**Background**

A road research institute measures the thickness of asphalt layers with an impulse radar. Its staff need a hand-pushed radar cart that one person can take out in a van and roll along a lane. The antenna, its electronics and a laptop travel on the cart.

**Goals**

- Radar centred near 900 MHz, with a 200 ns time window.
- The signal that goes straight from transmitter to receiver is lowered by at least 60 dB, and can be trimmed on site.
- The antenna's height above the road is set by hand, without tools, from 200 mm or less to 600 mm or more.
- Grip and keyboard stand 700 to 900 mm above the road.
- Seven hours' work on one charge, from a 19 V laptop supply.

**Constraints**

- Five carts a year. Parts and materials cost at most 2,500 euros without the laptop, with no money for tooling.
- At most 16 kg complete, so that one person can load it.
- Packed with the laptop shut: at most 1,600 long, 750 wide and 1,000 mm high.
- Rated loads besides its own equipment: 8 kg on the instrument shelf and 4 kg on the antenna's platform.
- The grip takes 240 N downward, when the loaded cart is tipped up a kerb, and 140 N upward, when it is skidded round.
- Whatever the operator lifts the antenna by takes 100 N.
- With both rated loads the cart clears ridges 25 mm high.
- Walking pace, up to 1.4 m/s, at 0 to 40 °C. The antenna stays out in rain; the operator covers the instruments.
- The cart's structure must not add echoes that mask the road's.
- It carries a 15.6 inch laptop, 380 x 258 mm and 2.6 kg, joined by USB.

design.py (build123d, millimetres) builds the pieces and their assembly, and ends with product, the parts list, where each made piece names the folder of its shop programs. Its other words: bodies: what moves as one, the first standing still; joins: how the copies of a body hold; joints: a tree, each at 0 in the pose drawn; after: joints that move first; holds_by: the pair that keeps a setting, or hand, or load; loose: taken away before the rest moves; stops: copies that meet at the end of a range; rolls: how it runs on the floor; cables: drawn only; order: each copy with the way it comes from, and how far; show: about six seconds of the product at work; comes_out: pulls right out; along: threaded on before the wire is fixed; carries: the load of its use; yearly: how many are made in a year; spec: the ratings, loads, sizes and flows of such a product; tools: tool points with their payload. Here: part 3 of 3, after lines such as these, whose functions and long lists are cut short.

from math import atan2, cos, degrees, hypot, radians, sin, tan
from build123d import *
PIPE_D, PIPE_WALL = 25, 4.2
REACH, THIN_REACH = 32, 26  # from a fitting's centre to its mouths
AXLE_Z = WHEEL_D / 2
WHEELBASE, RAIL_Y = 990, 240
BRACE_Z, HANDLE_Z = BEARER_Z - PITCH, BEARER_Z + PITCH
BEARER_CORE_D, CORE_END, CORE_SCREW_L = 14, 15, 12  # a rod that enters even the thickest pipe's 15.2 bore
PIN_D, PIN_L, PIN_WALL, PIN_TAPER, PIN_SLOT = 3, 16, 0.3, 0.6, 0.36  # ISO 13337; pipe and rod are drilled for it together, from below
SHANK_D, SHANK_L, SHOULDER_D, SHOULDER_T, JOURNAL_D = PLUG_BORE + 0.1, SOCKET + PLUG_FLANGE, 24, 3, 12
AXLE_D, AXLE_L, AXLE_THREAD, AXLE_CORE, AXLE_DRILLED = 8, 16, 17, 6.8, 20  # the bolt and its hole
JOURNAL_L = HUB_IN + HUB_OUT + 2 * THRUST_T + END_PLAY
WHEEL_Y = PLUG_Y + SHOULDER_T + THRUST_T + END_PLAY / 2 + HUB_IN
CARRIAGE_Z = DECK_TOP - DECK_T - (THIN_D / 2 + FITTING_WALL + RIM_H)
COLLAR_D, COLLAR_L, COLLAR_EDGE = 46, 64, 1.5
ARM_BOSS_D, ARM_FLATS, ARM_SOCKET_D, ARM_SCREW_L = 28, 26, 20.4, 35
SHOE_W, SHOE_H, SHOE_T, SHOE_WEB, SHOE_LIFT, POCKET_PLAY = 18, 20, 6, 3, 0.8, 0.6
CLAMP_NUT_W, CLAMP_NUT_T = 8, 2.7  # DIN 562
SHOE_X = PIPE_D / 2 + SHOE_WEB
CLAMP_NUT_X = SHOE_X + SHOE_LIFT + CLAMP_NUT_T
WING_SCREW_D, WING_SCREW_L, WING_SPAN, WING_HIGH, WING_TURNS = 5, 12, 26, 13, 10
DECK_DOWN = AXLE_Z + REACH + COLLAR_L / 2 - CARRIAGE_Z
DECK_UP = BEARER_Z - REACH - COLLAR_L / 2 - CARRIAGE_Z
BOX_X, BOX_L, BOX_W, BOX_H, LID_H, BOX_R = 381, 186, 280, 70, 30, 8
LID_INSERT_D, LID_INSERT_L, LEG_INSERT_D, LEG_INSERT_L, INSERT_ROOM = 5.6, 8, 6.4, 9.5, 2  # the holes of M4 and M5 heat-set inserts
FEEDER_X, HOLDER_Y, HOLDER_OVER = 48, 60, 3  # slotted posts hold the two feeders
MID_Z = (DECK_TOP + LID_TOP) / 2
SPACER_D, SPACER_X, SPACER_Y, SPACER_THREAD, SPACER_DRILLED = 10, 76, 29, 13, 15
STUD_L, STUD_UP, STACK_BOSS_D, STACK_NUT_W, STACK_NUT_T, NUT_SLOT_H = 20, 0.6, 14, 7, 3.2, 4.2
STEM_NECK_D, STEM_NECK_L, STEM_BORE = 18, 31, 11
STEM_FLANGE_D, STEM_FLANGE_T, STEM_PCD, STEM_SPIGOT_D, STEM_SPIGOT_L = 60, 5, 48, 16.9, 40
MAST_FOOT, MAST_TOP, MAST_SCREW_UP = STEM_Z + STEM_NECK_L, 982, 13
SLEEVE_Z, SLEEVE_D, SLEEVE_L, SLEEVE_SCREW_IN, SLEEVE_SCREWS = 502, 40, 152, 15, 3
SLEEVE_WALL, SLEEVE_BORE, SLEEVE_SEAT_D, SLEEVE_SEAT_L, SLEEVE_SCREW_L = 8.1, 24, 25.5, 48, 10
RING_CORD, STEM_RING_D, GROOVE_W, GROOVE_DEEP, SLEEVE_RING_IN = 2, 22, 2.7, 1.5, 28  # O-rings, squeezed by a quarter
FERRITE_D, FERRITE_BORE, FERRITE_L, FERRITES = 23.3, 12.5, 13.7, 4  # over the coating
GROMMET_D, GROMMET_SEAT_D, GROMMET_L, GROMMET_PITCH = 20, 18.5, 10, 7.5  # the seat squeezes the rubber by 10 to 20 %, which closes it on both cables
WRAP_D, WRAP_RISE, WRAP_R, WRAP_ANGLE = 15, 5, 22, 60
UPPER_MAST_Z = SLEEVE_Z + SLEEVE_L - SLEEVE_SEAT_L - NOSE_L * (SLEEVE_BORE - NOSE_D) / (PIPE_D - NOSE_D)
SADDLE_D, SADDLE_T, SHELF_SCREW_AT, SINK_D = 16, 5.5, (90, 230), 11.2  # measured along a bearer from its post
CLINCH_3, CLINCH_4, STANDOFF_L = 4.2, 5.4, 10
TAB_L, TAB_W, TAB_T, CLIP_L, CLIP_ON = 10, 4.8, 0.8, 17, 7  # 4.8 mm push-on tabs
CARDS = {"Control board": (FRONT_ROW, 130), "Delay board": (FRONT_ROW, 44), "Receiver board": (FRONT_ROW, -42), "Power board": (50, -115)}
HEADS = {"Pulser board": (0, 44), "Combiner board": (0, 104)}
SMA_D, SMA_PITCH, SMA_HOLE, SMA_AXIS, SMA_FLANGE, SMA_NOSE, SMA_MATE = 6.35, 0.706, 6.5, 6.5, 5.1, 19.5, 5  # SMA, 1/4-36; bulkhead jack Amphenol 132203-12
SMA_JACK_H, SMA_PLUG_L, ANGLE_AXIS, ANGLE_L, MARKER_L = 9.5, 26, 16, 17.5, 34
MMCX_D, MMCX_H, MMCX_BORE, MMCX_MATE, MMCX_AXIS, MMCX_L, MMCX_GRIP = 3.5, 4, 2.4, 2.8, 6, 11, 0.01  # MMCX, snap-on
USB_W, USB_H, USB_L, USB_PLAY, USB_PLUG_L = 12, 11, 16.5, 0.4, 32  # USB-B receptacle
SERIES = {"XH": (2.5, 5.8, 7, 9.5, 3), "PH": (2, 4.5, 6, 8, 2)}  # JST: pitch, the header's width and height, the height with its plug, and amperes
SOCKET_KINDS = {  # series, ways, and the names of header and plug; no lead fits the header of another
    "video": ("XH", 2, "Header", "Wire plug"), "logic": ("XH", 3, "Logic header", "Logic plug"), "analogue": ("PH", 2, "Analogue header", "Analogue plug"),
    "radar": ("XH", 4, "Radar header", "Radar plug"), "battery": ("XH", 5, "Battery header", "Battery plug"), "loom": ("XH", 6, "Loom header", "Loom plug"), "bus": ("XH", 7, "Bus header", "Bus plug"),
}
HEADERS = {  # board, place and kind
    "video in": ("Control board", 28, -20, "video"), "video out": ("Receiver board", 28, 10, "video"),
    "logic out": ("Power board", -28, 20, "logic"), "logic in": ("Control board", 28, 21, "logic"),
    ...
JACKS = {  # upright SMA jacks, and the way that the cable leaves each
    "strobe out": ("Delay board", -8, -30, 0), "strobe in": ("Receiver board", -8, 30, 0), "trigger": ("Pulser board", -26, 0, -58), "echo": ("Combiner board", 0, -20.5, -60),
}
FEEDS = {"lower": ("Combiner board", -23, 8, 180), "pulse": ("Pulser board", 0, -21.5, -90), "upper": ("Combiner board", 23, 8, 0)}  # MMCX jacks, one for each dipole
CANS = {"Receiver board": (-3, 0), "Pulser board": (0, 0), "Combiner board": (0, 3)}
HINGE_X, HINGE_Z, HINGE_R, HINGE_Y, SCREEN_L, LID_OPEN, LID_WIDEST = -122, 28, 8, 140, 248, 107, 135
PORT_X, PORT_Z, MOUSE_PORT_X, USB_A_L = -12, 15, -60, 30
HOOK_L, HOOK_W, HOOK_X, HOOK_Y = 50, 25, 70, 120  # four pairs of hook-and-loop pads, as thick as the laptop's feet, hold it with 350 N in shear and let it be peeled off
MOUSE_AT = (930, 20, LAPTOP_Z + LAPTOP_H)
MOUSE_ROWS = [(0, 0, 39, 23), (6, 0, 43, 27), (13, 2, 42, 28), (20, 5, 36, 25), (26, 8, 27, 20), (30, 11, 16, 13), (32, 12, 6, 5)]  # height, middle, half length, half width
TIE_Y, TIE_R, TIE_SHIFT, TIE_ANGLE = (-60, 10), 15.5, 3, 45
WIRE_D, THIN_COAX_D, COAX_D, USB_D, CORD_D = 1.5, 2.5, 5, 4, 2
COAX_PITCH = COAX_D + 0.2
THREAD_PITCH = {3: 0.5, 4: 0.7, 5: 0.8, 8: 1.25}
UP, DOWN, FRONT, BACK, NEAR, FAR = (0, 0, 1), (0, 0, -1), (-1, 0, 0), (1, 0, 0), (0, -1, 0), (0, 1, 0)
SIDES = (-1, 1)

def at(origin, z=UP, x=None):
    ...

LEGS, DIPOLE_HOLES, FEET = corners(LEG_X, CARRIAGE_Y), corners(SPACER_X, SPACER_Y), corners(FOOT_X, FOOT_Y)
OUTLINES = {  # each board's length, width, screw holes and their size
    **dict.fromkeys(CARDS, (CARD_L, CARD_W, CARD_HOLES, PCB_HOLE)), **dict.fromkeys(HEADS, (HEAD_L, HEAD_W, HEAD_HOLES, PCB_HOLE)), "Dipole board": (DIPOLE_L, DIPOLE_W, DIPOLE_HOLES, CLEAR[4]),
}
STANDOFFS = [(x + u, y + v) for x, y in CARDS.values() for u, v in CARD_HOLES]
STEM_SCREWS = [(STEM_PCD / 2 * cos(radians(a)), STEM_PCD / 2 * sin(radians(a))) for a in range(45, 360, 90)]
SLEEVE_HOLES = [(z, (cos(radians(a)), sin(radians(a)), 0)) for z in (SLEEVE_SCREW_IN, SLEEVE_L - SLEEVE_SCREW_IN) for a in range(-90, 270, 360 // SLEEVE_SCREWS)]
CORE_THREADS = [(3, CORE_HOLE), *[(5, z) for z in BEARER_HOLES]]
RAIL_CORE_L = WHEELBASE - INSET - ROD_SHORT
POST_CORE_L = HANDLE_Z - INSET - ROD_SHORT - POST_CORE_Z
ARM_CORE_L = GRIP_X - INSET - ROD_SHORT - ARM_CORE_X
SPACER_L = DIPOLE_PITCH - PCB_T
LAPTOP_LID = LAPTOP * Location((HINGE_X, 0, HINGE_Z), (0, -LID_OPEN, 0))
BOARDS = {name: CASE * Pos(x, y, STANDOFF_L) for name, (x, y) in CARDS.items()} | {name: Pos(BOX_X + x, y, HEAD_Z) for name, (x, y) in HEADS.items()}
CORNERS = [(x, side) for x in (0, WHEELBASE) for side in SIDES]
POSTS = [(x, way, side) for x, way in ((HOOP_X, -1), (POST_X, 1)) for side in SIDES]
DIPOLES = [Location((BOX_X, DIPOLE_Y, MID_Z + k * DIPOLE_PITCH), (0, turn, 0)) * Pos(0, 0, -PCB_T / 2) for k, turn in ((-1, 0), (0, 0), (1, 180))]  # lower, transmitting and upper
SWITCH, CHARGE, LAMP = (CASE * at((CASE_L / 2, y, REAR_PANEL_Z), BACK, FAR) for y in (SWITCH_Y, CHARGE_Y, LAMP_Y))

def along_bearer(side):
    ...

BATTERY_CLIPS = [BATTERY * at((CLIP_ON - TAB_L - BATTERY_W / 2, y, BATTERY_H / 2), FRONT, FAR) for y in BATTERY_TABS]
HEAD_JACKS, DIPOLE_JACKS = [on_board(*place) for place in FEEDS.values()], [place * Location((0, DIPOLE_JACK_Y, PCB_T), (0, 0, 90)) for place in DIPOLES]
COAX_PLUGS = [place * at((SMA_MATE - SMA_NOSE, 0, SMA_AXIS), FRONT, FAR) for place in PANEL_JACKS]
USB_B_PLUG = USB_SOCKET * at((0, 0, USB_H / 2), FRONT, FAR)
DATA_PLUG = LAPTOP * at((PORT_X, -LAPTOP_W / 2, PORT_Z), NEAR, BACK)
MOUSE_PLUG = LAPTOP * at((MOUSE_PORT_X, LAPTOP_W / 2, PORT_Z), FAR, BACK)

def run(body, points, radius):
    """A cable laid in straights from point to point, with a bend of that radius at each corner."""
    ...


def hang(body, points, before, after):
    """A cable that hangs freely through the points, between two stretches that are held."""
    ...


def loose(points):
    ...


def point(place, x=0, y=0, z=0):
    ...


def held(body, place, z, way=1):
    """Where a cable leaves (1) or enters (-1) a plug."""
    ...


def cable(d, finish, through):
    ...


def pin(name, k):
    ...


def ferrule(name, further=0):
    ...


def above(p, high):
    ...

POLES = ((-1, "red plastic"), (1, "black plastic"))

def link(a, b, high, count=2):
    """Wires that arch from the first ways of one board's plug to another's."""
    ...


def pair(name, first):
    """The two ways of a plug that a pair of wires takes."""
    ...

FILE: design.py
def to_wall(pins, place, pitch, depth):
    """A pair of wires from the power board to the tags of a part in the rear wall."""
    tags = {s: [point(place, y=s * pitch / 2, z=-depth - further) for further in (8, 0)] for s in SIDES}
    return [cable(WIRE_D, finish, run("frame", [pins[s], above(pins[s], 34 + s), *tags[s]], 5.5)) for s, finish in POLES]


def to_battery(pins):
    tabs = {s: point(clip, z=CLIP_L) for s, clip in zip(SIDES, BATTERY_CLIPS)}
    return [cable(WIRE_D, finish, run("frame", [pins[s], above(pins[s], 33 + s), above(tabs[s] + (-14 - 3 * s, -32, 0), 33 + s), tabs[s] + (-14 - 3 * s, 0, 0), tabs[s]], 6)) for s, finish in POLES]


def feeder(k):
    """RG316, 50 ohm, from a dipole's plug to its board's. The outer two are one length, and pass the pulser on opposite sides."""
    start, bend, end = (point(place, x=MMCX_L + further, z=MMCX_AXIS) for place, further in ((DIPOLE_JACKS[k], 0), (DIPOLE_JACKS[k], 8), (HEAD_JACKS[k], 0)))
    aside = (k - 1) * FEEDER_X
    bends = [Vector(BOX_X + aside, y, MID_Z) for y in ((10, end.Y) if aside else (0,))]
    return cable(THIN_COAX_D, "brown plastic", run("deck", [start, bend, *bends, end], 10))


def in_ties(turn):
    """The stretch that is tied to the upper cross pipe."""
    r, a = (PIPE_D + COAX_PITCH) / 2, radians(TIE_ANGLE + turn)
    return [["frame", [WHEELBASE - r * cos(a), y, BRACE_Z - r * sin(a)], list(FAR)] for y in (TIE_Y[0] - 5, TIE_Y[1] + 5)]


def in_wrap(side):
    """The stretch through the mast's grommet and round the wrap's bend."""
    y, turns = side * GROMMET_PITCH / 2, [radians(WRAP_ANGLE * k / 2) for k in range(3)]
    bend = [["deck", [BOX_X + WRAP_R * (1 - cos(a)), y, MAST_TOP + WRAP_RISE + WRAP_R * sin(a)], [sin(a), 0, cos(a)]] for a in turns]
    return [["deck", [BOX_X, y, MAST_TOP - 2 * GROMMET_L], list(UP)], *bend]

def antenna_coax(name, side, bends, loop, back, plug):
    """From a board in the box up the mast, in a slack loop to the ties, and under the shelf to its plug on the case, which is crimped on after threading."""
    y = side * COAX_PITCH / 2
    up = [ferrule(name), *bends, Vector(BOX_X, y, ferrule(name).Z), Vector(BOX_X, y, UPPER_MAST_Z + SLEEVE_SEAT_L)]
    return cable(COAX_D, "black rubber", hang("frame", back, hang("frame", loop, run("deck", up, 17) + in_wrap(side), in_ties(10 * side - 10)), held("frame", plug, 16 + MARKER_L, -1) + held("frame", plug, SMA_PLUG_L, -1)))


# Supply: a 12 V 3.4 Ah lead battery, through a 2 A fuse, the main switch, which cuts every rail and so the pulser, and a cut-off at 10.9 V. There is no motor.
#   19 V, 0.2 A charge: charging socket > "loom" > current limit and voltage regulator on the power board (13.7 V) > fuse > battery
#   5 V logic, 0.1 A, and the battery's level: power board "logic out" > control board "logic in" (microcontroller, converter)
#   5 V analogue, 0.04 A: power board "analogue out" > receiver board "analogue in" (strobe diode, gate bias, video amplifier)
#   12 V filtered, 0.2 A: power board "radar out" > delay board "radar in" > resettable fuse > trigger coax > pulser board (70 V pulses, up to 500 kHz)
#   8 V, 0.02 A, and 5 V, 0.01 A: regulators on the delay board, out of the filtered 12 V > its driver for strobe and trigger, and its ramp
#   lamp, 5 mA: power board "loom"
# Signals: control board > seven-core bus > delay board > strobe coax > receiver board > video pair > control board > TVS array > USB > laptop
#   pulser board > 50 ohm feeder > balun on the transmitting dipole; baluns on the receiving dipoles > two feeders of one length > combiner board > echo coax > receiver board
CABLES = [
    antenna_coax("trigger", 1, [],
                 [(412, 5, 1008), (440, 12, 980), (470, 22, 935), (510, 42, 880), (565, 66, 826), (625, 84, 775), (674, 88, 728), (706, 80, 680), (716, 68, 610), (718, 40, 550), (728, 0, 485), (772, -42, 440), (868, -70, 456), (930, -96, 512), (962, -108, 575), (974, -96, 622)],
                 [(968, 48, 618), (944, 70, 590), (912, 74, 594), (876, 64, 636), (810, 40, 694), (730, 12, 712), (660, 0, 722), (596, -2, 724), (556, 4, 726), (540, 24, 730), (556, 44, 736), (592, 46, 746)], COAX_PLUGS[0]),
    antenna_coax("echo", -1, [ferrule("echo", 32)],
                 [(410, -2, 1008), (436, 6, 976), (461, 16, 930), (500, 36, 874), (560, 60, 821), (622, 78, 771), (671, 82, 724), (700, 74, 678), (707, 62, 610), (712, 35, 550), (724, -4, 482), (770, -46, 435), (870, -74, 451), (934, -99, 509), (965, -111, 575), (972, -98, 627)],
                 [(965, 45, 624), (942, 64, 596), (914, 68, 599), (879, 58, 640), (812, 28, 696), (730, -2, 713), (660, -8, 724), (598, -8, 724), (558, -8, 724), (540, -27, 728), (556, -46, 736), (592, -44, 746)], COAX_PLUGS[1]),
    cable(USB_D, "white plastic", hang("frame", [(962, 48, 604), (905, 62, 580), (790, 82, 558), (690, 112, 527), (634, 130, 538), (598, 140, 585), (594, 140, 655), (610, 134, 726), (630, 130, 750)],
                                       hang("frame", [(830, -244, 822), (842, -262, 796), (849, -266, 760), (852, -266, 722), (880, -244, 678), (918, -204, 634), (950, -156, 608), (972, -118, 606), (982, -88, 622)], held("frame", DATA_PLUG, USB_A_L), in_ties(19)),
                                       held("frame", USB_B_PLUG, USB_PLUG_L, -1))),
    cable(2.6, "black rubber", hang("frame", [(856, 40, 844), (836, 110, 842), (822, 190, 842), (812, 232, 836), (794, 250, 831), (779, 238, 829)],
                                    held("mouse", at(Vector(MOUSE_AT) + (-MOUSE_ROWS[1][2], 0, MOUSE_ROWS[1][0]), FRONT), 0), held("frame", MOUSE_PLUG, USB_A_L, -1))),
    # The loose ends of two cords that bind the slack of the antenna cables
    cable(CORD_D, "black fabric", loose([(703, 57, 608), (716, 30, 585), (740, -10, 545), (775, -30, 503), (836, -45, 435), (841, -45, 375), (803, -45, 315)])),
    cable(CORD_D, "black fabric", loose([(772, -47, 431), (791, -44, 388), (796, -42, 342)])),
    *link("logic out", "logic in", 36, 3), *link("radar out", "radar in", 32), *link("analogue out", "analogue in", 28), *link("video out", "video in", 34),
    *to_battery(pair("battery", 1)), *to_wall(pair("loom", 1), LAMP * Rot(0, 0, -90), 2.5, 14), *to_wall(pair("loom", 3), SWITCH * Rot(0, 0, -90), 7, 19), *to_wall(pair("loom", 5), CHARGE * Rot(0, 0, -90), 5, 13),
    cable(3.5, "grey plastic", run("frame", [pin("bus out", 4), above(pin("bus out", 4), 33), above(pin("bus in", 4), 33), pin("bus in", 4)], 11.5)),
    cable(THIN_COAX_D, "brown plastic", run("frame", [ferrule("strobe out"), ferrule("strobe out", 13), ferrule("strobe in", 13), ferrule("strobe in")], 12)),
    *[feeder(k) for k in range(len(DIPOLES))],
]

# ---------------------------------------------------------------- product


def made(name, material, finish, **more):
    return {name: {"folder": name.lower().replace(" ", "_"), "material": material, "finish": finish, **more}}


def bought(name, what, material, finish, grams, *threads, **more):
    return {name: {"bought": what, "material": material, "finish": finish, "grams": grams, **({"threads": list(threads)} if threads else {}), **more}}


def standard(name, what, finish="stainless steel"):
    return {name: {"bought": what, "finish": finish}}


def thread(male, d, a, b, pitch=None):
    """Its ends are points, or heights on the z axis."""
    a, b = (list(p) if isinstance(p, (tuple, Vector)) else [0, 0, p] for p in (a, b))
    return {"male": male, "d": d, "pitch": pitch or THREAD_PITCH[d], "from": a, "to": b}


def nylon_screw(name, d, length, grams):
    return bought(name, f"nylon pan head screw M{d} x {length}", "PA6", "white plastic", grams, thread(True, d, 0, -length))


def insert(name, d, hole, length, grams, start=0):
    return bought(name, f"heat-set insert M{d} x {length}, for a {hole} hole", "brass", "brass", grams, thread(False, d, start, start + length))


def copies(name, first, last=None):
    """Copies first to last, or 1 to first."""
    return [f"{name}-{k}" for k in (range(first, last + 1) if last else range(1, first + 1))]


def fused(*chain):
    """Socket fusion at 260 C, each piece to the next."""
    return [[a, b, "weld"] for a, b in zip(chain, chain[1:])]


def joined(some, others, how):
    return [[a, b, how] for a, b in zip(some, others if isinstance(others, list) else [others] * len(some))]


def put(names, way=None, travel=40):
    return {"put": [names] if isinstance(names, str) else names, **({"from": list(way), "travel": travel} if way else {})}


def in_line(chain, way):
    return [put(name, way) for name in chain]


def cored(chain, core, length, pin):
    """A line of pipework that is fused toward the rear; its core slides in and is pinned before the last fitting shuts it."""
    return [*in_line(chain[1:-1], BACK), put(core, BACK, length + 2 * REACH), put(f"Core pin-{pin}", DOWN), put(chain[-1], BACK)]


def group(name, first, *steps):
    return {"group": name, "steps": [put(first), *steps]}


def outward(k):
    """The way out from the cart for an odd (near) or even (far) copy."""
    return NEAR if k % 2 else FAR


def side_rail(k):
    return [f"Tee-{k}", f"Front rail-{k}", f"Tee-{4 + k}", f"Middle rail-{k}", f"Side outlet tee-{k}", f"Rear rail-{k}", f"Tee-{2 + k}"]


def carriage_side(k):
    return [f"Small tee-{k}", f"Carriage rail-{k}", f"Small tee-{2 + k}", f"Carriage nipple-{k}", f"Small elbow-{2 + k}"]


def handle_side(k):
    return [f"Elbow-{4 + k}", f"Nipple-{6 + k}", f"Coupling-{k}", f"Handle arm-{k}", f"Elbow-{6 + k}"]


def bearer(k):
    return [f"Elbow-{2 + k}", f"Shelf bearer-{k}", f"Tee-{12 + k}"]


BOTH, FOUR = (1, 2), (1, 2, 3, 4)
FRONT_AXLE = ["Front side pipe-1", "Tee-7", "Front middle pipe-1", "Tee-8", "Front side pipe-2"]
REAR_AXLE = ["Nipple-1", "Tee-9", "Cross pipe-1", "Tee-10", "Nipple-2"]
HOOP_TOP, BRACE = ["Elbow-1", "Hoop bar-1", "Elbow-2"], ["Tee-11", "Cross pipe-2", "Tee-12"]
WHEELS = ["front left wheel", "front right wheel", "rear left wheel", "rear right wheel"]
CLAMPS, SHOES = [f"wing screw {k}" for k in FOUR], [f"shoe {k}" for k in FOUR]
POST_NAMES = copies("Hoop post", 2) + copies("Shelf post", 2)
ARM_ROOTS = copies("Small tee", 2) + copies("Small elbow", 3, 4)
ON_BOARDS = {  # the board that each copy is soldered to
    **{socket: [f"{name}-1" for name, *_, its in HEADERS.values() if its == kind] for kind, (*_, socket, _) in SOCKET_KINDS.items()},
    "Board jack": [f"{name}-1" for name, *_ in JACKS.values()], "Feed jack": copies("Dipole board", 3) + [f"{name}-1" for name, *_ in FEEDS.values()],
    "Shield can": [f"{name}-1" for name in CANS], "Panel jack": ["Delay board-1", "Receiver board-1"], "USB socket": ["Control board-1"],
}
SOLDERED = [(f"{piece}-{k}", on) for piece, boards in ON_BOARDS.items() for k, on in enumerate(boards, 1)]
WIRE_PLUGS = {f"{plug}-{k}": f"{socket}-{k}" for *_, socket, plug in SOCKET_KINDS.values() for k in range(1, len(ON_BOARDS[socket]) + 1)}
BOX_BOARDS = [f"{name}-1" for name in HEADS] + copies("Dipole board", 3)
PADDED = {"Battery strap-1": copies("Battery pad", 4), "Battery strap-2": copies("Battery pad", 5, 8), "Battery stop-1": ["Battery pad-9"], "Battery stop-2": ["Battery pad-10"]}

PIPE_GREY, LAPTOP_UNIT, WHEEL_UNIT = "#d3d2c0 plastic", "laptop 15.6 inch with its own battery and friction hinges", "spoked wheel 130 x 26, bore 12.2, plain bearing, rubber tyre, 50 kg"
SWITCH_UNIT, CAMERA_UNIT = "snap-in rocker for a 15 mm hole, one pole, 3 A", "compact camera with its own battery"
HOOK_UNIT = f"self-adhesive hook-and-loop pair {HOOK_L} x {HOOK_W}, low profile, 7 N/cm2 in shear"
PLAIN_PIPES = ["Front rail", "Middle rail", "Rear rail", "Front side pipe", "Front middle pipe", "Cross pipe", "Hoop post", "Hoop bar", "Shelf post", "Rear post", "Shelf bearer", "Handle arm", "Lower tie", "Carriage rail", "Lower mast", "Carriage arm", "Carriage cross", "Carriage nipple", "Upper mast"]
PIECES = [
    *[made(name, "PP", PIPE_GREY) for name in PLAIN_PIPES],
    made("Nipple", "PP-GF30", PIPE_GREY),
    *[made(name, "phenolic laminate", "white plastic") for name in ("Rail core", "Post core", "Arm core")],  # pultruded glass-fibre rod, E 40 GPa, 600 MPa, 2 g/cm3
    made("Bearer core", "acetal (POM)", "white plastic", threads=[thread(False, d, (BEARER_CORE_D / 2, 0, z), (-BEARER_CORE_D / 2, 0, z)) for d, z in CORE_THREADS]),
    made("Mast sleeve", "PP", PIPE_GREY, threads=[thread(False, 3, Vector(way) * SLEEVE_D / 2 + (0, 0, z), Vector(way) * SLEEVE_SEAT_D / 2 + (0, 0, z)) for z, way in SLEEVE_HOLES]),
    made("Front stub", "PP", "#e6e4d6 plastic"),
    made("Axle plug", "PP", PIPE_GREY),
    made("Axle insert", "brass C360", "brass", threads=[thread(False, AXLE_D, SHOULDER_T + JOURNAL_L, SHOULDER_T + JOURNAL_L - AXLE_THREAD)]),
    made("Collar", "PA12", PIPE_GREY),
    made("Clamp shoe", "brass C360", "brass"),
    made("Deck", "foam", "#ffd9b0 plastic"),
    made("Antenna box", "PA12", "white paint"),
    made("Box lid", "PA12", "white paint"),
    made("Lid gasket", "foam", "black rubber"),
    made("Dipole spacer", "acetal (POM)", "white plastic", threads=[thread(False, 4, 0, SPACER_THREAD), thread(False, 4, SPACER_L, SPACER_L - SPACER_THREAD)]),
    made("Mast stem", "aluminium 6061-T6", "aluminium", threads=[thread(False, 3, (x, y, 0), (x, y, -STEM_FLANGE_T)) for x, y in STEM_SCREWS]
         + [thread(False, 3, *[(s * d / 2, 0, STEM_NECK_L + MAST_SCREW_UP) for d in (STEM_SPIGOT_D, STEM_BORE)]) for s in SIDES]),
    made("Balance disc", "aluminium 6061-T6", "aluminium"),
    made("Shelf", "plywood", "white paint"),
    *[made(name, "aluminium 5052-H32", "aluminium") for name in ("Case base", "Case cover", "Battery strap", "Battery stop")],
    made("Shield can", "brass C260", "brass"),
    *[made(name, "FR4", "green plastic") for name in OUTLINES],
    bought("Tee", "PP-R socket tee 25", "PP", PIPE_GREY, 27),
    bought("Side outlet tee", "PP-R socket tee 25 with a side outlet 20", "PP", PIPE_GREY, 29),
    bought("Elbow", "PP-R socket elbow 25, 90 degrees", "PP", PIPE_GREY, 22),
    bought("Coupling", "PP-R socket coupling 25", "PP", PIPE_GREY, 19),
    bought("Small tee", "PP-R socket tee 20", "PP", PIPE_GREY, 18),
    bought("Small elbow", "PP-R socket elbow 20, 90 degrees", "PP", PIPE_GREY, 14),
    bought("Wheel centre", WHEEL_UNIT, "PP", "black plastic", 88),
    bought("Tyre", WHEEL_UNIT, "rubber", "black rubber", 135),
    standard("Axle bolt", f"ISO4017 M8x{AXLE_L}"),
    bought("Hub washer", "large washer ISO 7093 M8, 24 x 2, A2", "stainless steel 304", "stainless steel", 6.3),
    standard("Thrust washer", "NYLON M12", "white plastic"),
    bought("Wing screw", f"wing screw M5 x {WING_SCREW_L}, DIN 316, A2", "stainless steel 304", "stainless steel", 7.7, thread(True, 5, 0, -WING_SCREW_L)),
    bought("Clamp nut", "square nut DIN 562 M5, brass", "brass", "brass", 1, thread(False, 5, 0, -CLAMP_NUT_T)),
    standard("Arm screw", f"ISO7045 M4x{ARM_SCREW_L}"),
    standard("Arm nut", "ISO10511 M4"),
    nylon_screw("Deck screw", 5, 30, 0.9),
    nylon_screw("Dipole screw", 4, 12, 0.3),
    nylon_screw("Lid screw", 4, 30, 0.6),
    bought("Stud", f"nylon stud M4 x {STUD_L}", "PA6", "white plastic", 0.3, thread(True, 4, 0, -STUD_L)),
    bought("Stack nut", "nylon hexagon nut M4", "PA6", "white plastic", 0.1, thread(False, 4, 0, STACK_NUT_T)),
    bought("Shelf screw", "nylon countersunk screw M5 x 30", "PA6", "white plastic", 0.8, thread(True, 5, (5 - SINK_D) / 2, -30)),
    bought("Saddle washer", "nylon saddle washer M5 for 25 tube", "PA6", "white plastic", 1.2),
    bought("Rail saddle", "nylon saddle washer M5 for 20 tube", "PA6", "white plastic", 0.4),
    insert("Lid insert", 4, LID_INSERT_D, LID_INSERT_L, 0.9, -LID_INSERT_L),
    insert("Leg insert", 5, LEG_INSERT_D, LEG_INSERT_L, 1.2),
    standard("Stem seal", f"ORING {STEM_RING_D}x{RING_CORD}", "black rubber"),
    standard("Sleeve seal", f"ORING {PIPE_D}x{RING_CORD}", "black rubber"),
    standard("Sealing washer", "NYLON M3", "white plastic"),
    bought("Trim plug", "silicone blanking plug for a 16 hole, white", "silicone", "white plastic", 1.8),
    standard("Boss screw", "TAPPING 2.9x9.5"),
    standard("Mast screw", "ISO7045 M3x8"),
    standard("Mast washer", "ISO7089 M3"),
    standard("Wave washer", "DIN137 M3"),
    # The road shakes the next seven kinds of screw, which go in with a weak thread locker for plastics.
    standard("Sleeve screw", f"ISO7045 M3x{SLEEVE_SCREW_L}"),
    standard("Core screw", f"ISO7045 M3x{CORE_SCREW_L}"),
    bought("Core pin", f"slotted spring pin ISO 13337 {PIN_D} x {PIN_L}, light duty, stainless", "stainless spring steel 301", "stainless steel", 0.3, flexible=True),
    standard("Stem screw", "ISO7045 M3x10"),
    standard("Case screw", "ISO7045 M4x14"),
    standard("Board screw", "ISO7045 M3x6"),
    standard("Cover screw", "ISO7045 M3x6"),
    standard("Strap screw", "ISO7045 M3x5"),
    standard("Press nut", "CLINCH M3"),
    standard("Foot nut", "CLINCH M4"),
    standard("Standoff", f"STANDOFF M3x{STANDOFF_L}"),
    bought("Case washer", "large washer ISO 7093 M4, 12 x 1, A2", "stainless steel 304", "stainless steel", 0.8),
    bought("Case foot", "spacer washer 16 x 4.5 x 3, black nylon", "PA6", "black plastic", 0.6),
    bought("Ferrite core", "ferrite ring R 22.1 x 13.7 x 12.5, epoxy coated", "ferrite", "dark grey plastic", 14),
    bought("Disc pad", "double-sided foam tape, 2 thick", "foam", "white plastic", 0.5),
    bought("Mast grommet", "two-hole sealing insert of an M25 cable gland, 2 x 5 mm, EPDM", "rubber EPDM", "black rubber", 3.2),
    bought("Cable wrap", "self-amalgamating EPR tape, 19 wide", "rubber EPDM", "dark grey rubber", 4.5),
    bought("Battery", "sealed lead battery 12 V 3.4 Ah, 134 x 67 x 60", "ABS", "dark grey plastic", 1300),
    bought("Battery pad", "self-adhesive EPDM foam strip 20 x 4", "foam", "black rubber", 0.4),
    bought("Battery clip", "insulated push-on receptacle 4.8 x 0.8", "brass", "red plastic", 0.7),
    bought("Switch body", SWITCH_UNIT, "PA6", "black plastic", 2.5),
    bought("Switch rocker", SWITCH_UNIT, "PC", "black plastic", 0.6),
    bought("Power lamp", "green LED 5 mm, 2 V 20 mA, in a snap-in holder for an 8 mm hole", "PA6", "green plastic", 0.7),
    bought("Charging socket", "DC barrel panel socket 5.5 x 2.1, M8 x 1, 24 V 2 A", "brass", "nickel", 3, thread(True, 8, 0, -8, 1)),
    bought("Socket nut", "panel nut M8 x 1", "brass", "nickel", 0.9, thread(False, 8, 0, 2, 1)),
    *[bought(socket, f"JST {series} header, {ways} ways, {SERIES[series][-1]} A", "PA6", "white plastic", (ways + 1) / 10) for series, ways, socket, _ in SOCKET_KINDS.values()],
    *[bought(plug, f"JST {series} plug, {ways} ways, {SERIES[series][-1]} A", "PA6", "white plastic", ways / 10) for series, ways, _, plug in SOCKET_KINDS.values()],
    bought("Feed jack", "MMCX board jack, upright, 50 ohm", "brass", "gold", 0.3),
    bought("Feed plug", "MMCX plug for RG316, right angle, 50 ohm", "brass", "gold", 0.9),
    bought("Board jack", "SMA board jack, upright, 50 ohm", "brass", "gold", 1.8, thread(True, SMA_D, SMA_JACK_H, 3, SMA_PITCH)),
    bought("Angle plug", "SMA plug, right angle, 50 ohm", "brass", "gold", 5.5, thread(False, SMA_D, SMA_JACK_H - SMA_MATE, SMA_JACK_H, SMA_PITCH)),
    bought("Panel jack", "SMA bulkhead jack, right angle, 50 ohm", "brass", "gold", 6, thread(True, SMA_D, (-SMA_NOSE, 0, SMA_AXIS), (-SMA_FLANGE, 0, SMA_AXIS), SMA_PITCH)),
    bought("Jack nut", "SMA panel nut 1/4-36", "brass", "gold", 0.4, thread(False, SMA_D, 0, 2, SMA_PITCH)),
    bought("Coax plug", "SMA crimp plug for RG58, 50 ohm", "brass", "gold", 5, thread(False, SMA_D, 0, SMA_MATE, SMA_PITCH)),
    bought("Trigger sleeve", "heat-shrink sleeve 9 mm, red", "HDPE", "red plastic", 0.5),
    bought("Echo sleeve", "heat-shrink sleeve 9 mm, yellow", "HDPE", "yellow plastic", 0.5),
    bought("USB socket", "USB-B board receptacle", "brass", "nickel", 3),
    bought("USB-B plug", "USB-B plug, moulded on its cable", "PVC", "white plastic", 7),
    bought("Data plug", "USB-A plug, moulded on its cable", "PVC", "white plastic", 6),
    bought("Mouse plug", "USB-A plug, moulded on its cable", "PVC", "black plastic", 6),
    bought("Cable tie", "cable tie 4.8 x 200, black nylon, 220 N", "PA6", "black plastic", 1.4, flexible=True),
    *[bought(name, HOOK_UNIT, "PA6", "black fabric", 0.6) for name in ("Hook pad", "Loop pad")],
    bought("Laptop base", LAPTOP_UNIT, "ABS", "#38383b plastic", 1950),
    bought("Laptop lid", LAPTOP_UNIT, "ABS", "#1e1d1d plastic", 300),
    bought("Laptop screen", LAPTOP_UNIT, "glass", "#232a33 plastic", 350),
    bought("Screen bed", LAPTOP_UNIT, "foam", "black rubber", 1),
    bought("Mouse", "wired USB mouse, 5 V 0.1 A", "ABS", "#2c2c31 plastic", 85),
    bought("Camera body", CAMERA_UNIT, "ABS", "black plastic", 125),
    bought("Camera lens", CAMERA_UNIT, "aluminium", "aluminium", 25),
    bought("Wrist strap", "camera wrist strap, braided cord", "fabric", "black fabric", 3),
]

JOINS = [
    *fused("Tee-1", *FRONT_AXLE, "Tee-2"), *fused("Tee-3", *REAR_AXLE, "Tee-4"), *fused("Side outlet tee-1", "Lower tie-1", "Side outlet tee-2"),
    *fused("Tee-5", "Hoop post-1", *HOOP_TOP, "Hoop post-2", "Tee-6"), *fused(*BRACE), *fused("Elbow-7", "Cross pipe-3", "Elbow-8"),
    *fused("Small tee-1", "Carriage cross-1", "Small tee-2"), *fused("Small elbow-1", "Carriage cross-2", "Small elbow-2"),
    *[join for k in BOTH for join in (
        *fused(*side_rail(k)), *fused(f"Tee-{6 + k}", f"Front stub-{k}"), *fused(f"Side outlet tee-{k}", f"Shelf post-{k}", *bearer(k)),
        *fused(f"Tee-{8 + k}", f"Rear post-{k}", f"Tee-{10 + k}", f"Nipple-{2 + k}", f"Tee-{12 + k}", f"Nipple-{4 + k}", *handle_side(k)),
        *fused(*carriage_side(k)), *fused(f"Small tee-{2 + k}", f"Carriage nipple-{2 + k}", f"Small elbow-{k}"))],
    *[join for k, root in zip(FOUR, ARM_ROOTS) for join in (*fused(f"Tee-{k}", f"Axle plug-{k}"), *fused(root, f"Carriage arm-{k}"))],
    *joined(copies("Core pin", 4), copies("Front rail", 2) + copies("Handle arm", 2), "press"), *joined(copies("Core pin", 4), copies("Rail core", 2) + copies("Arm core", 2), "press"),
    *joined(copies("Post core", 2), copies("Tee", 9, 10), "rests"),
    *joined(["Antenna box-1", "Balance disc-1"], "Disc pad-1", "glue"), ["Mast grommet-1", "Upper mast-1", "press"], ["Trim plug-1", "Box lid-1", "press"],
    *joined(copies("Lid insert", 4) + copies("Leg insert", 4), "Antenna box-1", "press"), *joined(copies("Axle insert", 4), copies("Axle plug", 4), "press"),  # melted in, and held by their knurls
    *joined(copies("Press nut", 14) + copies("Foot nut", 4) + copies("Standoff", len(STANDOFFS)), "Case base-1", "press"),  # clinched: the sheet flows into their grooves
    *[[part, on, "solder"] for part, on in SOLDERED],
    *[[plug, socket, "press"] for plug, socket in WIRE_PLUGS.items()], *joined(copies("Feed plug", 6), copies("Feed jack", 6), "press"),  # held by sprung contacts and a ramp or ring
    *joined(["USB-B plug-1", "Data plug-1", "Mouse plug-1"], ["USB socket-1", "Laptop base-1", "Laptop base-1"], "press"), *joined(copies("Battery clip", 2), "Battery-1", "press"),  # held by sprung contacts
    *joined(["Trigger sleeve-1", "Echo sleeve-1"], copies("Coax plug", 2), "crimp"),  # shrunk on with heat
    *joined(["Switch body-1", "Power lamp-1"], "Case base-1", "snap"),
    *[[pad, holder, "glue"] for holder, pads in PADDED.items() for pad in pads],
    ["Laptop base-1", "Case cover-1", "rests"], *joined(copies("Hook pad", 4), "Case cover-1", "glue"), *joined(copies("Loop pad", 4), "Laptop base-1", "glue"),
    *joined(["Coupling-1", "Camera body-1"], "Wrist strap-1", "linked"), *joined(copies("Cable tie", 2), "Cross pipe-2", "tie"),
]

ORDER = [
    # the lower frame; the pipes bend enough for the far rail's three joints to be fused in turn
    put("Tee-1"), *cored(side_rail(1), "Rail core-1", RAIL_CORE_L, 1), *in_line(FRONT_AXLE, FAR), *in_line(REAR_AXLE, FAR), put("Lower tie-1", FAR),
    group("far rail", "Tee-2", *cored(side_rail(2), "Rail core-2", RAIL_CORE_L, 2)), put("@far rail", FAR),
    put(copies("Front stub", 2), FRONT), *[put(f"{piece}-{k}", outward(k)) for piece in ("Axle plug", "Axle insert") for k in FOUR], put(POST_NAMES + copies("Rear post", 2), UP),
    # the carriage, which goes on the posts before they are capped; its two cross pipes lie so far apart that the rails bend enough for them to be fused in turn
    *[group(f"collar {k}", f"Collar-{k}", *[{"put": [f"{piece}-{k}"], "path": [[-way * back, 0, 0], [0, 0, COLLAR_L]]} for piece, back in (("Clamp nut", CLAMP_NUT_X), ("Clamp shoe", PIPE_D / 2))])
      for k, (_, way, _) in zip(FOUR, POSTS)],
    group("far carriage side", "Small tee-2", *in_line(carriage_side(2)[1:], BACK), *in_line(["Carriage nipple-4", "Small elbow-2"], DOWN)),
    group("carriage", "Small tee-1", *in_line(carriage_side(1)[1:], BACK), *in_line(["Carriage nipple-3", "Small elbow-1"], DOWN), put(copies("Carriage cross", 2), FAR), put("@far carriage side", FAR),
          *[step for k, (_, way, _) in zip(FOUR, POSTS) for step in (*in_line([f"Carriage arm-{k}", f"@collar {k}"], outward(k)), put(f"Arm screw-{k}", (way, 0, 0)), put(f"Arm nut-{k}", (-way, 0, 0), 15))]),
    put("@carriage", UP, 500), put(copies("Wing screw", 2), FRONT), put(copies("Wing screw", 3, 4), BACK),
    # the upper frame
    group("hoop top", HOOP_TOP[0], *in_line(HOOP_TOP[1:], FAR)), put("@hoop top", UP),
    group("brace", BRACE[0], *in_line(BRACE[1:], FAR)), put("@brace", UP), put(copies("Nipple", 3, 4), UP),
    *[step for k, s in zip(BOTH, SIDES) for step in (
        group(f"bearer {k}", f"Shelf bearer-{k}", put(f"Bearer core-{k}", along_bearer(s), 320), put(f"Core screw-{k}", UP), put(bearer(k)[0], tuple(-Vector(along_bearer(s)))), put(bearer(k)[2], along_bearer(s))),
        put(f"@bearer {k}", UP))],
    put(copies("Nipple", 5, 6), UP), put(copies("Post core", 2), UP, POST_CORE_L + REACH),
    group("far handle arm", "Elbow-6", *cored(handle_side(2), "Arm core-2", ARM_CORE_L, 4)),
    group("handle", "Elbow-5", *cored(handle_side(1), "Arm core-1", ARM_CORE_L, 3), put("Cross pipe-3", FAR), put("@far handle arm", FAR)), put("@handle", UP),
    # the wheels
    *[put(names, outward(k)) for k in FOUR for names in (f"Thrust washer-{k}", [f"Wheel centre-{k}", f"Tyre-{k}"], f"Thrust washer-{4 + k}", f"Hub washer-{k}", f"Axle bolt-{k}")],
    # the boards; the dipoles' feeders are plugged in before they are stacked
    *[group(name.lower(), f"{name}-1", put([part for part, on in SOLDERED if on == f"{name}-1"], UP, 20)) for name in BOARDS],
    *[group(f"dipole {k}", f"Dipole board-{k}", *in_line([f"Feed jack-{k}", f"Feed plug-{k}"], way)) for k, way in enumerate((UP, UP, DOWN), 1)],
    # the deck and the antenna
    {"put": ["Deck-1"], "path": [[0, 0, 30], [-800, 0, 0]]},
    group("box", "Antenna box-1", put(copies("Lid insert", 4), UP), put(copies("Leg insert", 4), DOWN), put("Disc pad-1", UP, 90), put("Balance disc-1", UP, 90),
          *[{"put": [f"Stack nut-{k}"], "path": [[0, -y / 2, 0], [0, 0, 90]]} for k, (_, y) in enumerate(DIPOLE_HOLES, 1)], put(copies("Stud", 4), UP, 90),
          put("@dipole 1", UP, 90), put(copies("Dipole spacer", 4), UP, 90), put(copies("Stud", 5, 8), UP), put("@dipole 2", UP), put(copies("Dipole spacer", 5, 8), UP),
          put("@dipole 3", UP), put(copies("Dipole screw", 4), UP), put("@pulser board", UP, 60), put("@combiner board", UP, 60), put(copies("Boss screw", 8), UP, 60),
          put(copies("Feed plug", 4, 6) + copies("Angle plug", 3, 4), UP), put("Lid gasket-1", UP)),
    put("@box", UP, 60), put(copies("Rail saddle", 4), DOWN), put(copies("Deck screw", 4), DOWN),
    group("lid", "Box lid-1", put("Stem seal-1", DOWN), put("Mast stem-1", DOWN, 110), put(copies("Sealing washer", 4), UP), put(copies("Stem screw", 4), UP)),
    put("@lid", UP), put(copies("Lid screw", 4), UP, 50),
    # the mast
    put("Lower mast-1", UP, 60), *[put(f"{piece}-{k}", way) for k, way in zip(BOTH, (FRONT, BACK)) for piece in ("Mast washer", "Wave washer", "Mast screw")], put("Mast sleeve-1", UP, 60),
    *[put(name, UP, 120) for name in copies("Ferrite core", FERRITES)], put("Sleeve seal-1", UP), put("Upper mast-1", UP, 60),
    *[put(f"Sleeve screw-{k}", way) for k, (_, way) in enumerate(SLEEVE_HOLES, 1)], put("Mast grommet-1", UP), {"put": ["Cable wrap-1"], "in_place": "wound"}, put("Trim plug-1", UP),
    # the case
    *[group(f"padded {holder}", holder, put(pads, NEAR if holder == "Battery stop-2" else FAR)) for holder, pads in PADDED.items()],
    group("case", "Case base-1", put(copies("Standoff", len(STANDOFFS)) + copies("Press nut", 7, 14), DOWN, 20), put(copies("Foot nut", 4), UP, 50),
          put(copies("Press nut", 3), FAR, 10), put(copies("Press nut", 4, 6), NEAR, 10),
          *[{"put": [f"@{name.lower()}"], "path": [[16, 0, 0], [0, 0, 80]]} for name in list(CARDS)[:3]], put("@power board", UP, 80),
          put(copies("Board screw", len(STANDOFFS)), UP, 50), put(copies("Jack nut", 2), FRONT, 20),
          put(["Switch body-1", "Switch rocker-1"], BACK), put(["Power lamp-1", "Charging socket-1"], BACK), put("Socket nut-1", FRONT, 15),
          put("Battery-1", UP, 80), *[put(f"@padded {holder}", UP, 80) for holder in PADDED], put(copies("Strap screw", 8), UP, 80), put(copies("Battery clip", 2), FRONT, 12),
          put([*WIRE_PLUGS, *copies("Angle plug", 2)], UP),
          put("Case cover-1", UP, 90), put(copies("Cover screw", 3), NEAR, 20), put(copies("Cover screw", 4, 6), FAR, 20)),
    # the shelf and the instruments
    put(copies("Saddle washer", 4), UP), put("Shelf-1", UP, 100), put(copies("Shelf screw", 4), UP, 50), put(copies("Case foot", 4), UP),
    put("@case", UP, 80), put(copies("Case washer", 4), DOWN), put(copies("Case screw", 4), DOWN),
    put(copies("Coax plug", 2) + ["USB-B plug-1"], FRONT), put(["Trigger sleeve-1", "Echo sleeve-1"], FRONT),
    *[put([f"Hook pad-{k}", f"Loop pad-{k}"], UP) for k in FOUR],
    put(["Laptop base-1", "Laptop lid-1", "Laptop screen-1", "Screen bed-1"], UP), put("Data plug-1", NEAR), put("Mouse plug-1", FAR), put("Mouse-1", UP),
    put(["Camera body-1", "Camera lens-1"], BACK), {"put": copies("Cable tie", 2) + ["Wrist strap-1"], "in_place": "tied"},
]

ON_DECK = {
    "Collar": 4, "Clamp nut": 4, "Carriage arm": 4, "Arm screw": 4, "Arm nut": 4, "Small tee": 4, "Small elbow": 4, "Carriage cross": 2, "Carriage rail": 2, "Carriage nipple": 4,
    "Deck": 1, "Antenna box": 1, "Leg insert": 4, "Rail saddle": 4, "Deck screw": 4, "Lid insert": 4, "Disc pad": 1, "Balance disc": 1,
    "Stack nut": 4, "Stud": 8, "Dipole spacer": 8, "Dipole screw": 4, "Feed plug": 6, "Boss screw": 8, "Lid gasket": 1, "Box lid": 1, "Lid screw": 4, "Trim plug": 1,
    "Mast stem": 1, "Stem seal": 1, "Sealing washer": 4, "Stem screw": 4, "Lower mast": 1, "Mast screw": 2, "Mast washer": 2, "Wave washer": 2,
    "Mast sleeve": 1, "Ferrite core": FERRITES, "Sleeve seal": 1, "Sleeve screw": 6, "Upper mast": 1, "Mast grommet": 1, "Cable wrap": 1,
}
LOOSE, TIGHT = dict.fromkeys(CLAMPS, 360) | dict.fromkeys(SHOES, SHOE_LIFT), dict.fromkeys(CLAMPS + SHOES, 0)

product = {
    "name": "Ground-penetrating radar cart",
    "yearly": 5,
    "pieces": {name: entry for piece in PIECES for name, entry in piece.items()},
    "bodies": {
        "frame": ["Tee-1"],
        **{name: [f"Wheel centre-{k}", f"Tyre-{k}"] for k, name in enumerate(WHEELS, 1)},
        "deck": [copy for name, count in ON_DECK.items() for copy in copies(name, count)] + BOX_BOARDS + [part for part, on in SOLDERED if on in BOX_BOARDS] + copies("Angle plug", 3, 4),
        **{name: [f"Wing screw-{k}"] for k, name in enumerate(CLAMPS, 1)},
        **{name: [f"Clamp shoe-{k}"] for k, name in enumerate(SHOES, 1)},
        "laptop lid": ["Laptop lid-1", "Laptop screen-1", "Screen bed-1"],
        "mouse": ["Mouse-1"],
        "main switch": ["Switch rocker-1"],
    },
    "joins": JOINS,
    "joints": [
        *[{"name": name, "type": "hinge", "on": "frame", "moves": name, "at": [x, s * WHEEL_Y, AXLE_Z], "axis": FAR} for name, (x, s) in zip(WHEELS, CORNERS)],
        {"name": "deck height", "type": "slide", "on": "frame", "moves": "deck", "at": [BOX_X, 0, CARRIAGE_Z], "axis": UP, "range": [DECK_DOWN, DECK_UP], "after": LOOSE, "holds_by": ["Clamp shoe-1", "Hoop post-1"]},  # all four shoes hold it
        *[{"name": name, "type": "screw", "on": "deck", "moves": name, "at": [x, s * RAIL_Y, CARRIAGE_Z], "axis": [way, 0, 0], "pitch": THREAD_PITCH[5], "range": [0, WING_TURNS * 360], "comes_out": True} for name, (x, way, s) in zip(CLAMPS, POSTS)],
        *[{"name": name, "type": "slide", "on": "deck", "moves": name, "at": [x + way * SHOE_X, s * RAIL_Y, CARRIAGE_Z], "axis": [way, 0, 0], "range": [0, SHOE_LIFT], "after": {screw: LOOSE[screw]},
           "holds_by": [f"Wing screw-{k}", f"Clamp shoe-{k}"]} for k, name, screw, (x, way, s) in zip(FOUR, SHOES, CLAMPS, POSTS)],
        {"name": "laptop lid", "type": "hinge", "on": "frame", "moves": "laptop lid", "at": list(LAPTOP_LID.position), "axis": FAR, "range": [LID_OPEN - LID_WIDEST, LID_OPEN], "holds_by": ["Laptop lid-1", "Laptop base-1"]},
        {"name": "mouse", "type": "slide", "on": "frame", "moves": "mouse", "at": MOUSE_AT, "axis": UP, "range": [0, 300], "loose": True},  # it lies on the laptop and may be moved any way
        {"name": "main switch", "type": "hinge", "on": "frame", "moves": "main switch", "at": list(SWITCH.position), "axis": NEAR, "range": [0, 20], "holds_by": ["Switch rocker-1", "Switch body-1"]},
    ],
    "stops": [
        {"joint": "deck height", "at": DECK_DOWN, "between": ["Collar-1", "Tee-5"]},
        {"joint": "deck height", "at": DECK_UP, "between": ["Collar-3", "Elbow-3"]},
        *[{"joint": name, "at": 0, "between": [f"Wing screw-{k}", f"Clamp shoe-{k}"]} for k, name in zip(FOUR, CLAMPS)],
        *[{"joint": name, "at": end, "between": [f"Clamp shoe-{k}", other]} for k, name, post in zip(FOUR, SHOES, POST_NAMES) for end, other in ((0, post), (SHOE_LIFT, f"Collar-{k}"))],
    ],
    "rolls": {"along": FRONT, "wheels": [[name, f"Tyre-{k}"] for k, name in enumerate(WHEELS, 1)]},
    "cables": CABLES,
    "order": ORDER,
    "tools": [{"on": "Antenna box-1", "at": [BOX_X, 0, MID_Z], "payload_kg": 4}],  # the deck's rating, given at the middle of the antenna box
    "carries": [{"on": ["Shelf-1"], "newtons": 80}, {"on": ["Deck-1"], "newtons": 40}],
    "show": [
        {"move": LOOSE, "seconds": 0.6},
        {"move": {"deck height": 140}, "seconds": 1},
        {"move": {"deck height": -120}, "seconds": 1.3},
        {"move": {**TIGHT, "laptop lid": -12}, "seconds": 0.6},
        {"move": {"roll": 900}, "seconds": 3, "steady": True},
    ],
    "spec": {
        "grams": 13500, "volts": 12, "watts": 3.3, "run_hours": 7,
        "loads": [
            {"on": "Mast sleeve-1", "newtons": 100, "way": UP}, {"on": "Upper mast-1", "newtons": 100, "way": UP},  # a hand lifts the loaded deck
            {"on": "Cross pipe-3", "newtons": 140, "way": UP}, {"on": "Cross pipe-3", "newtons": 240, "way": DOWN},  # it steers the cart with both its rated loads, or tips it up a kerb
        ],
    },
}
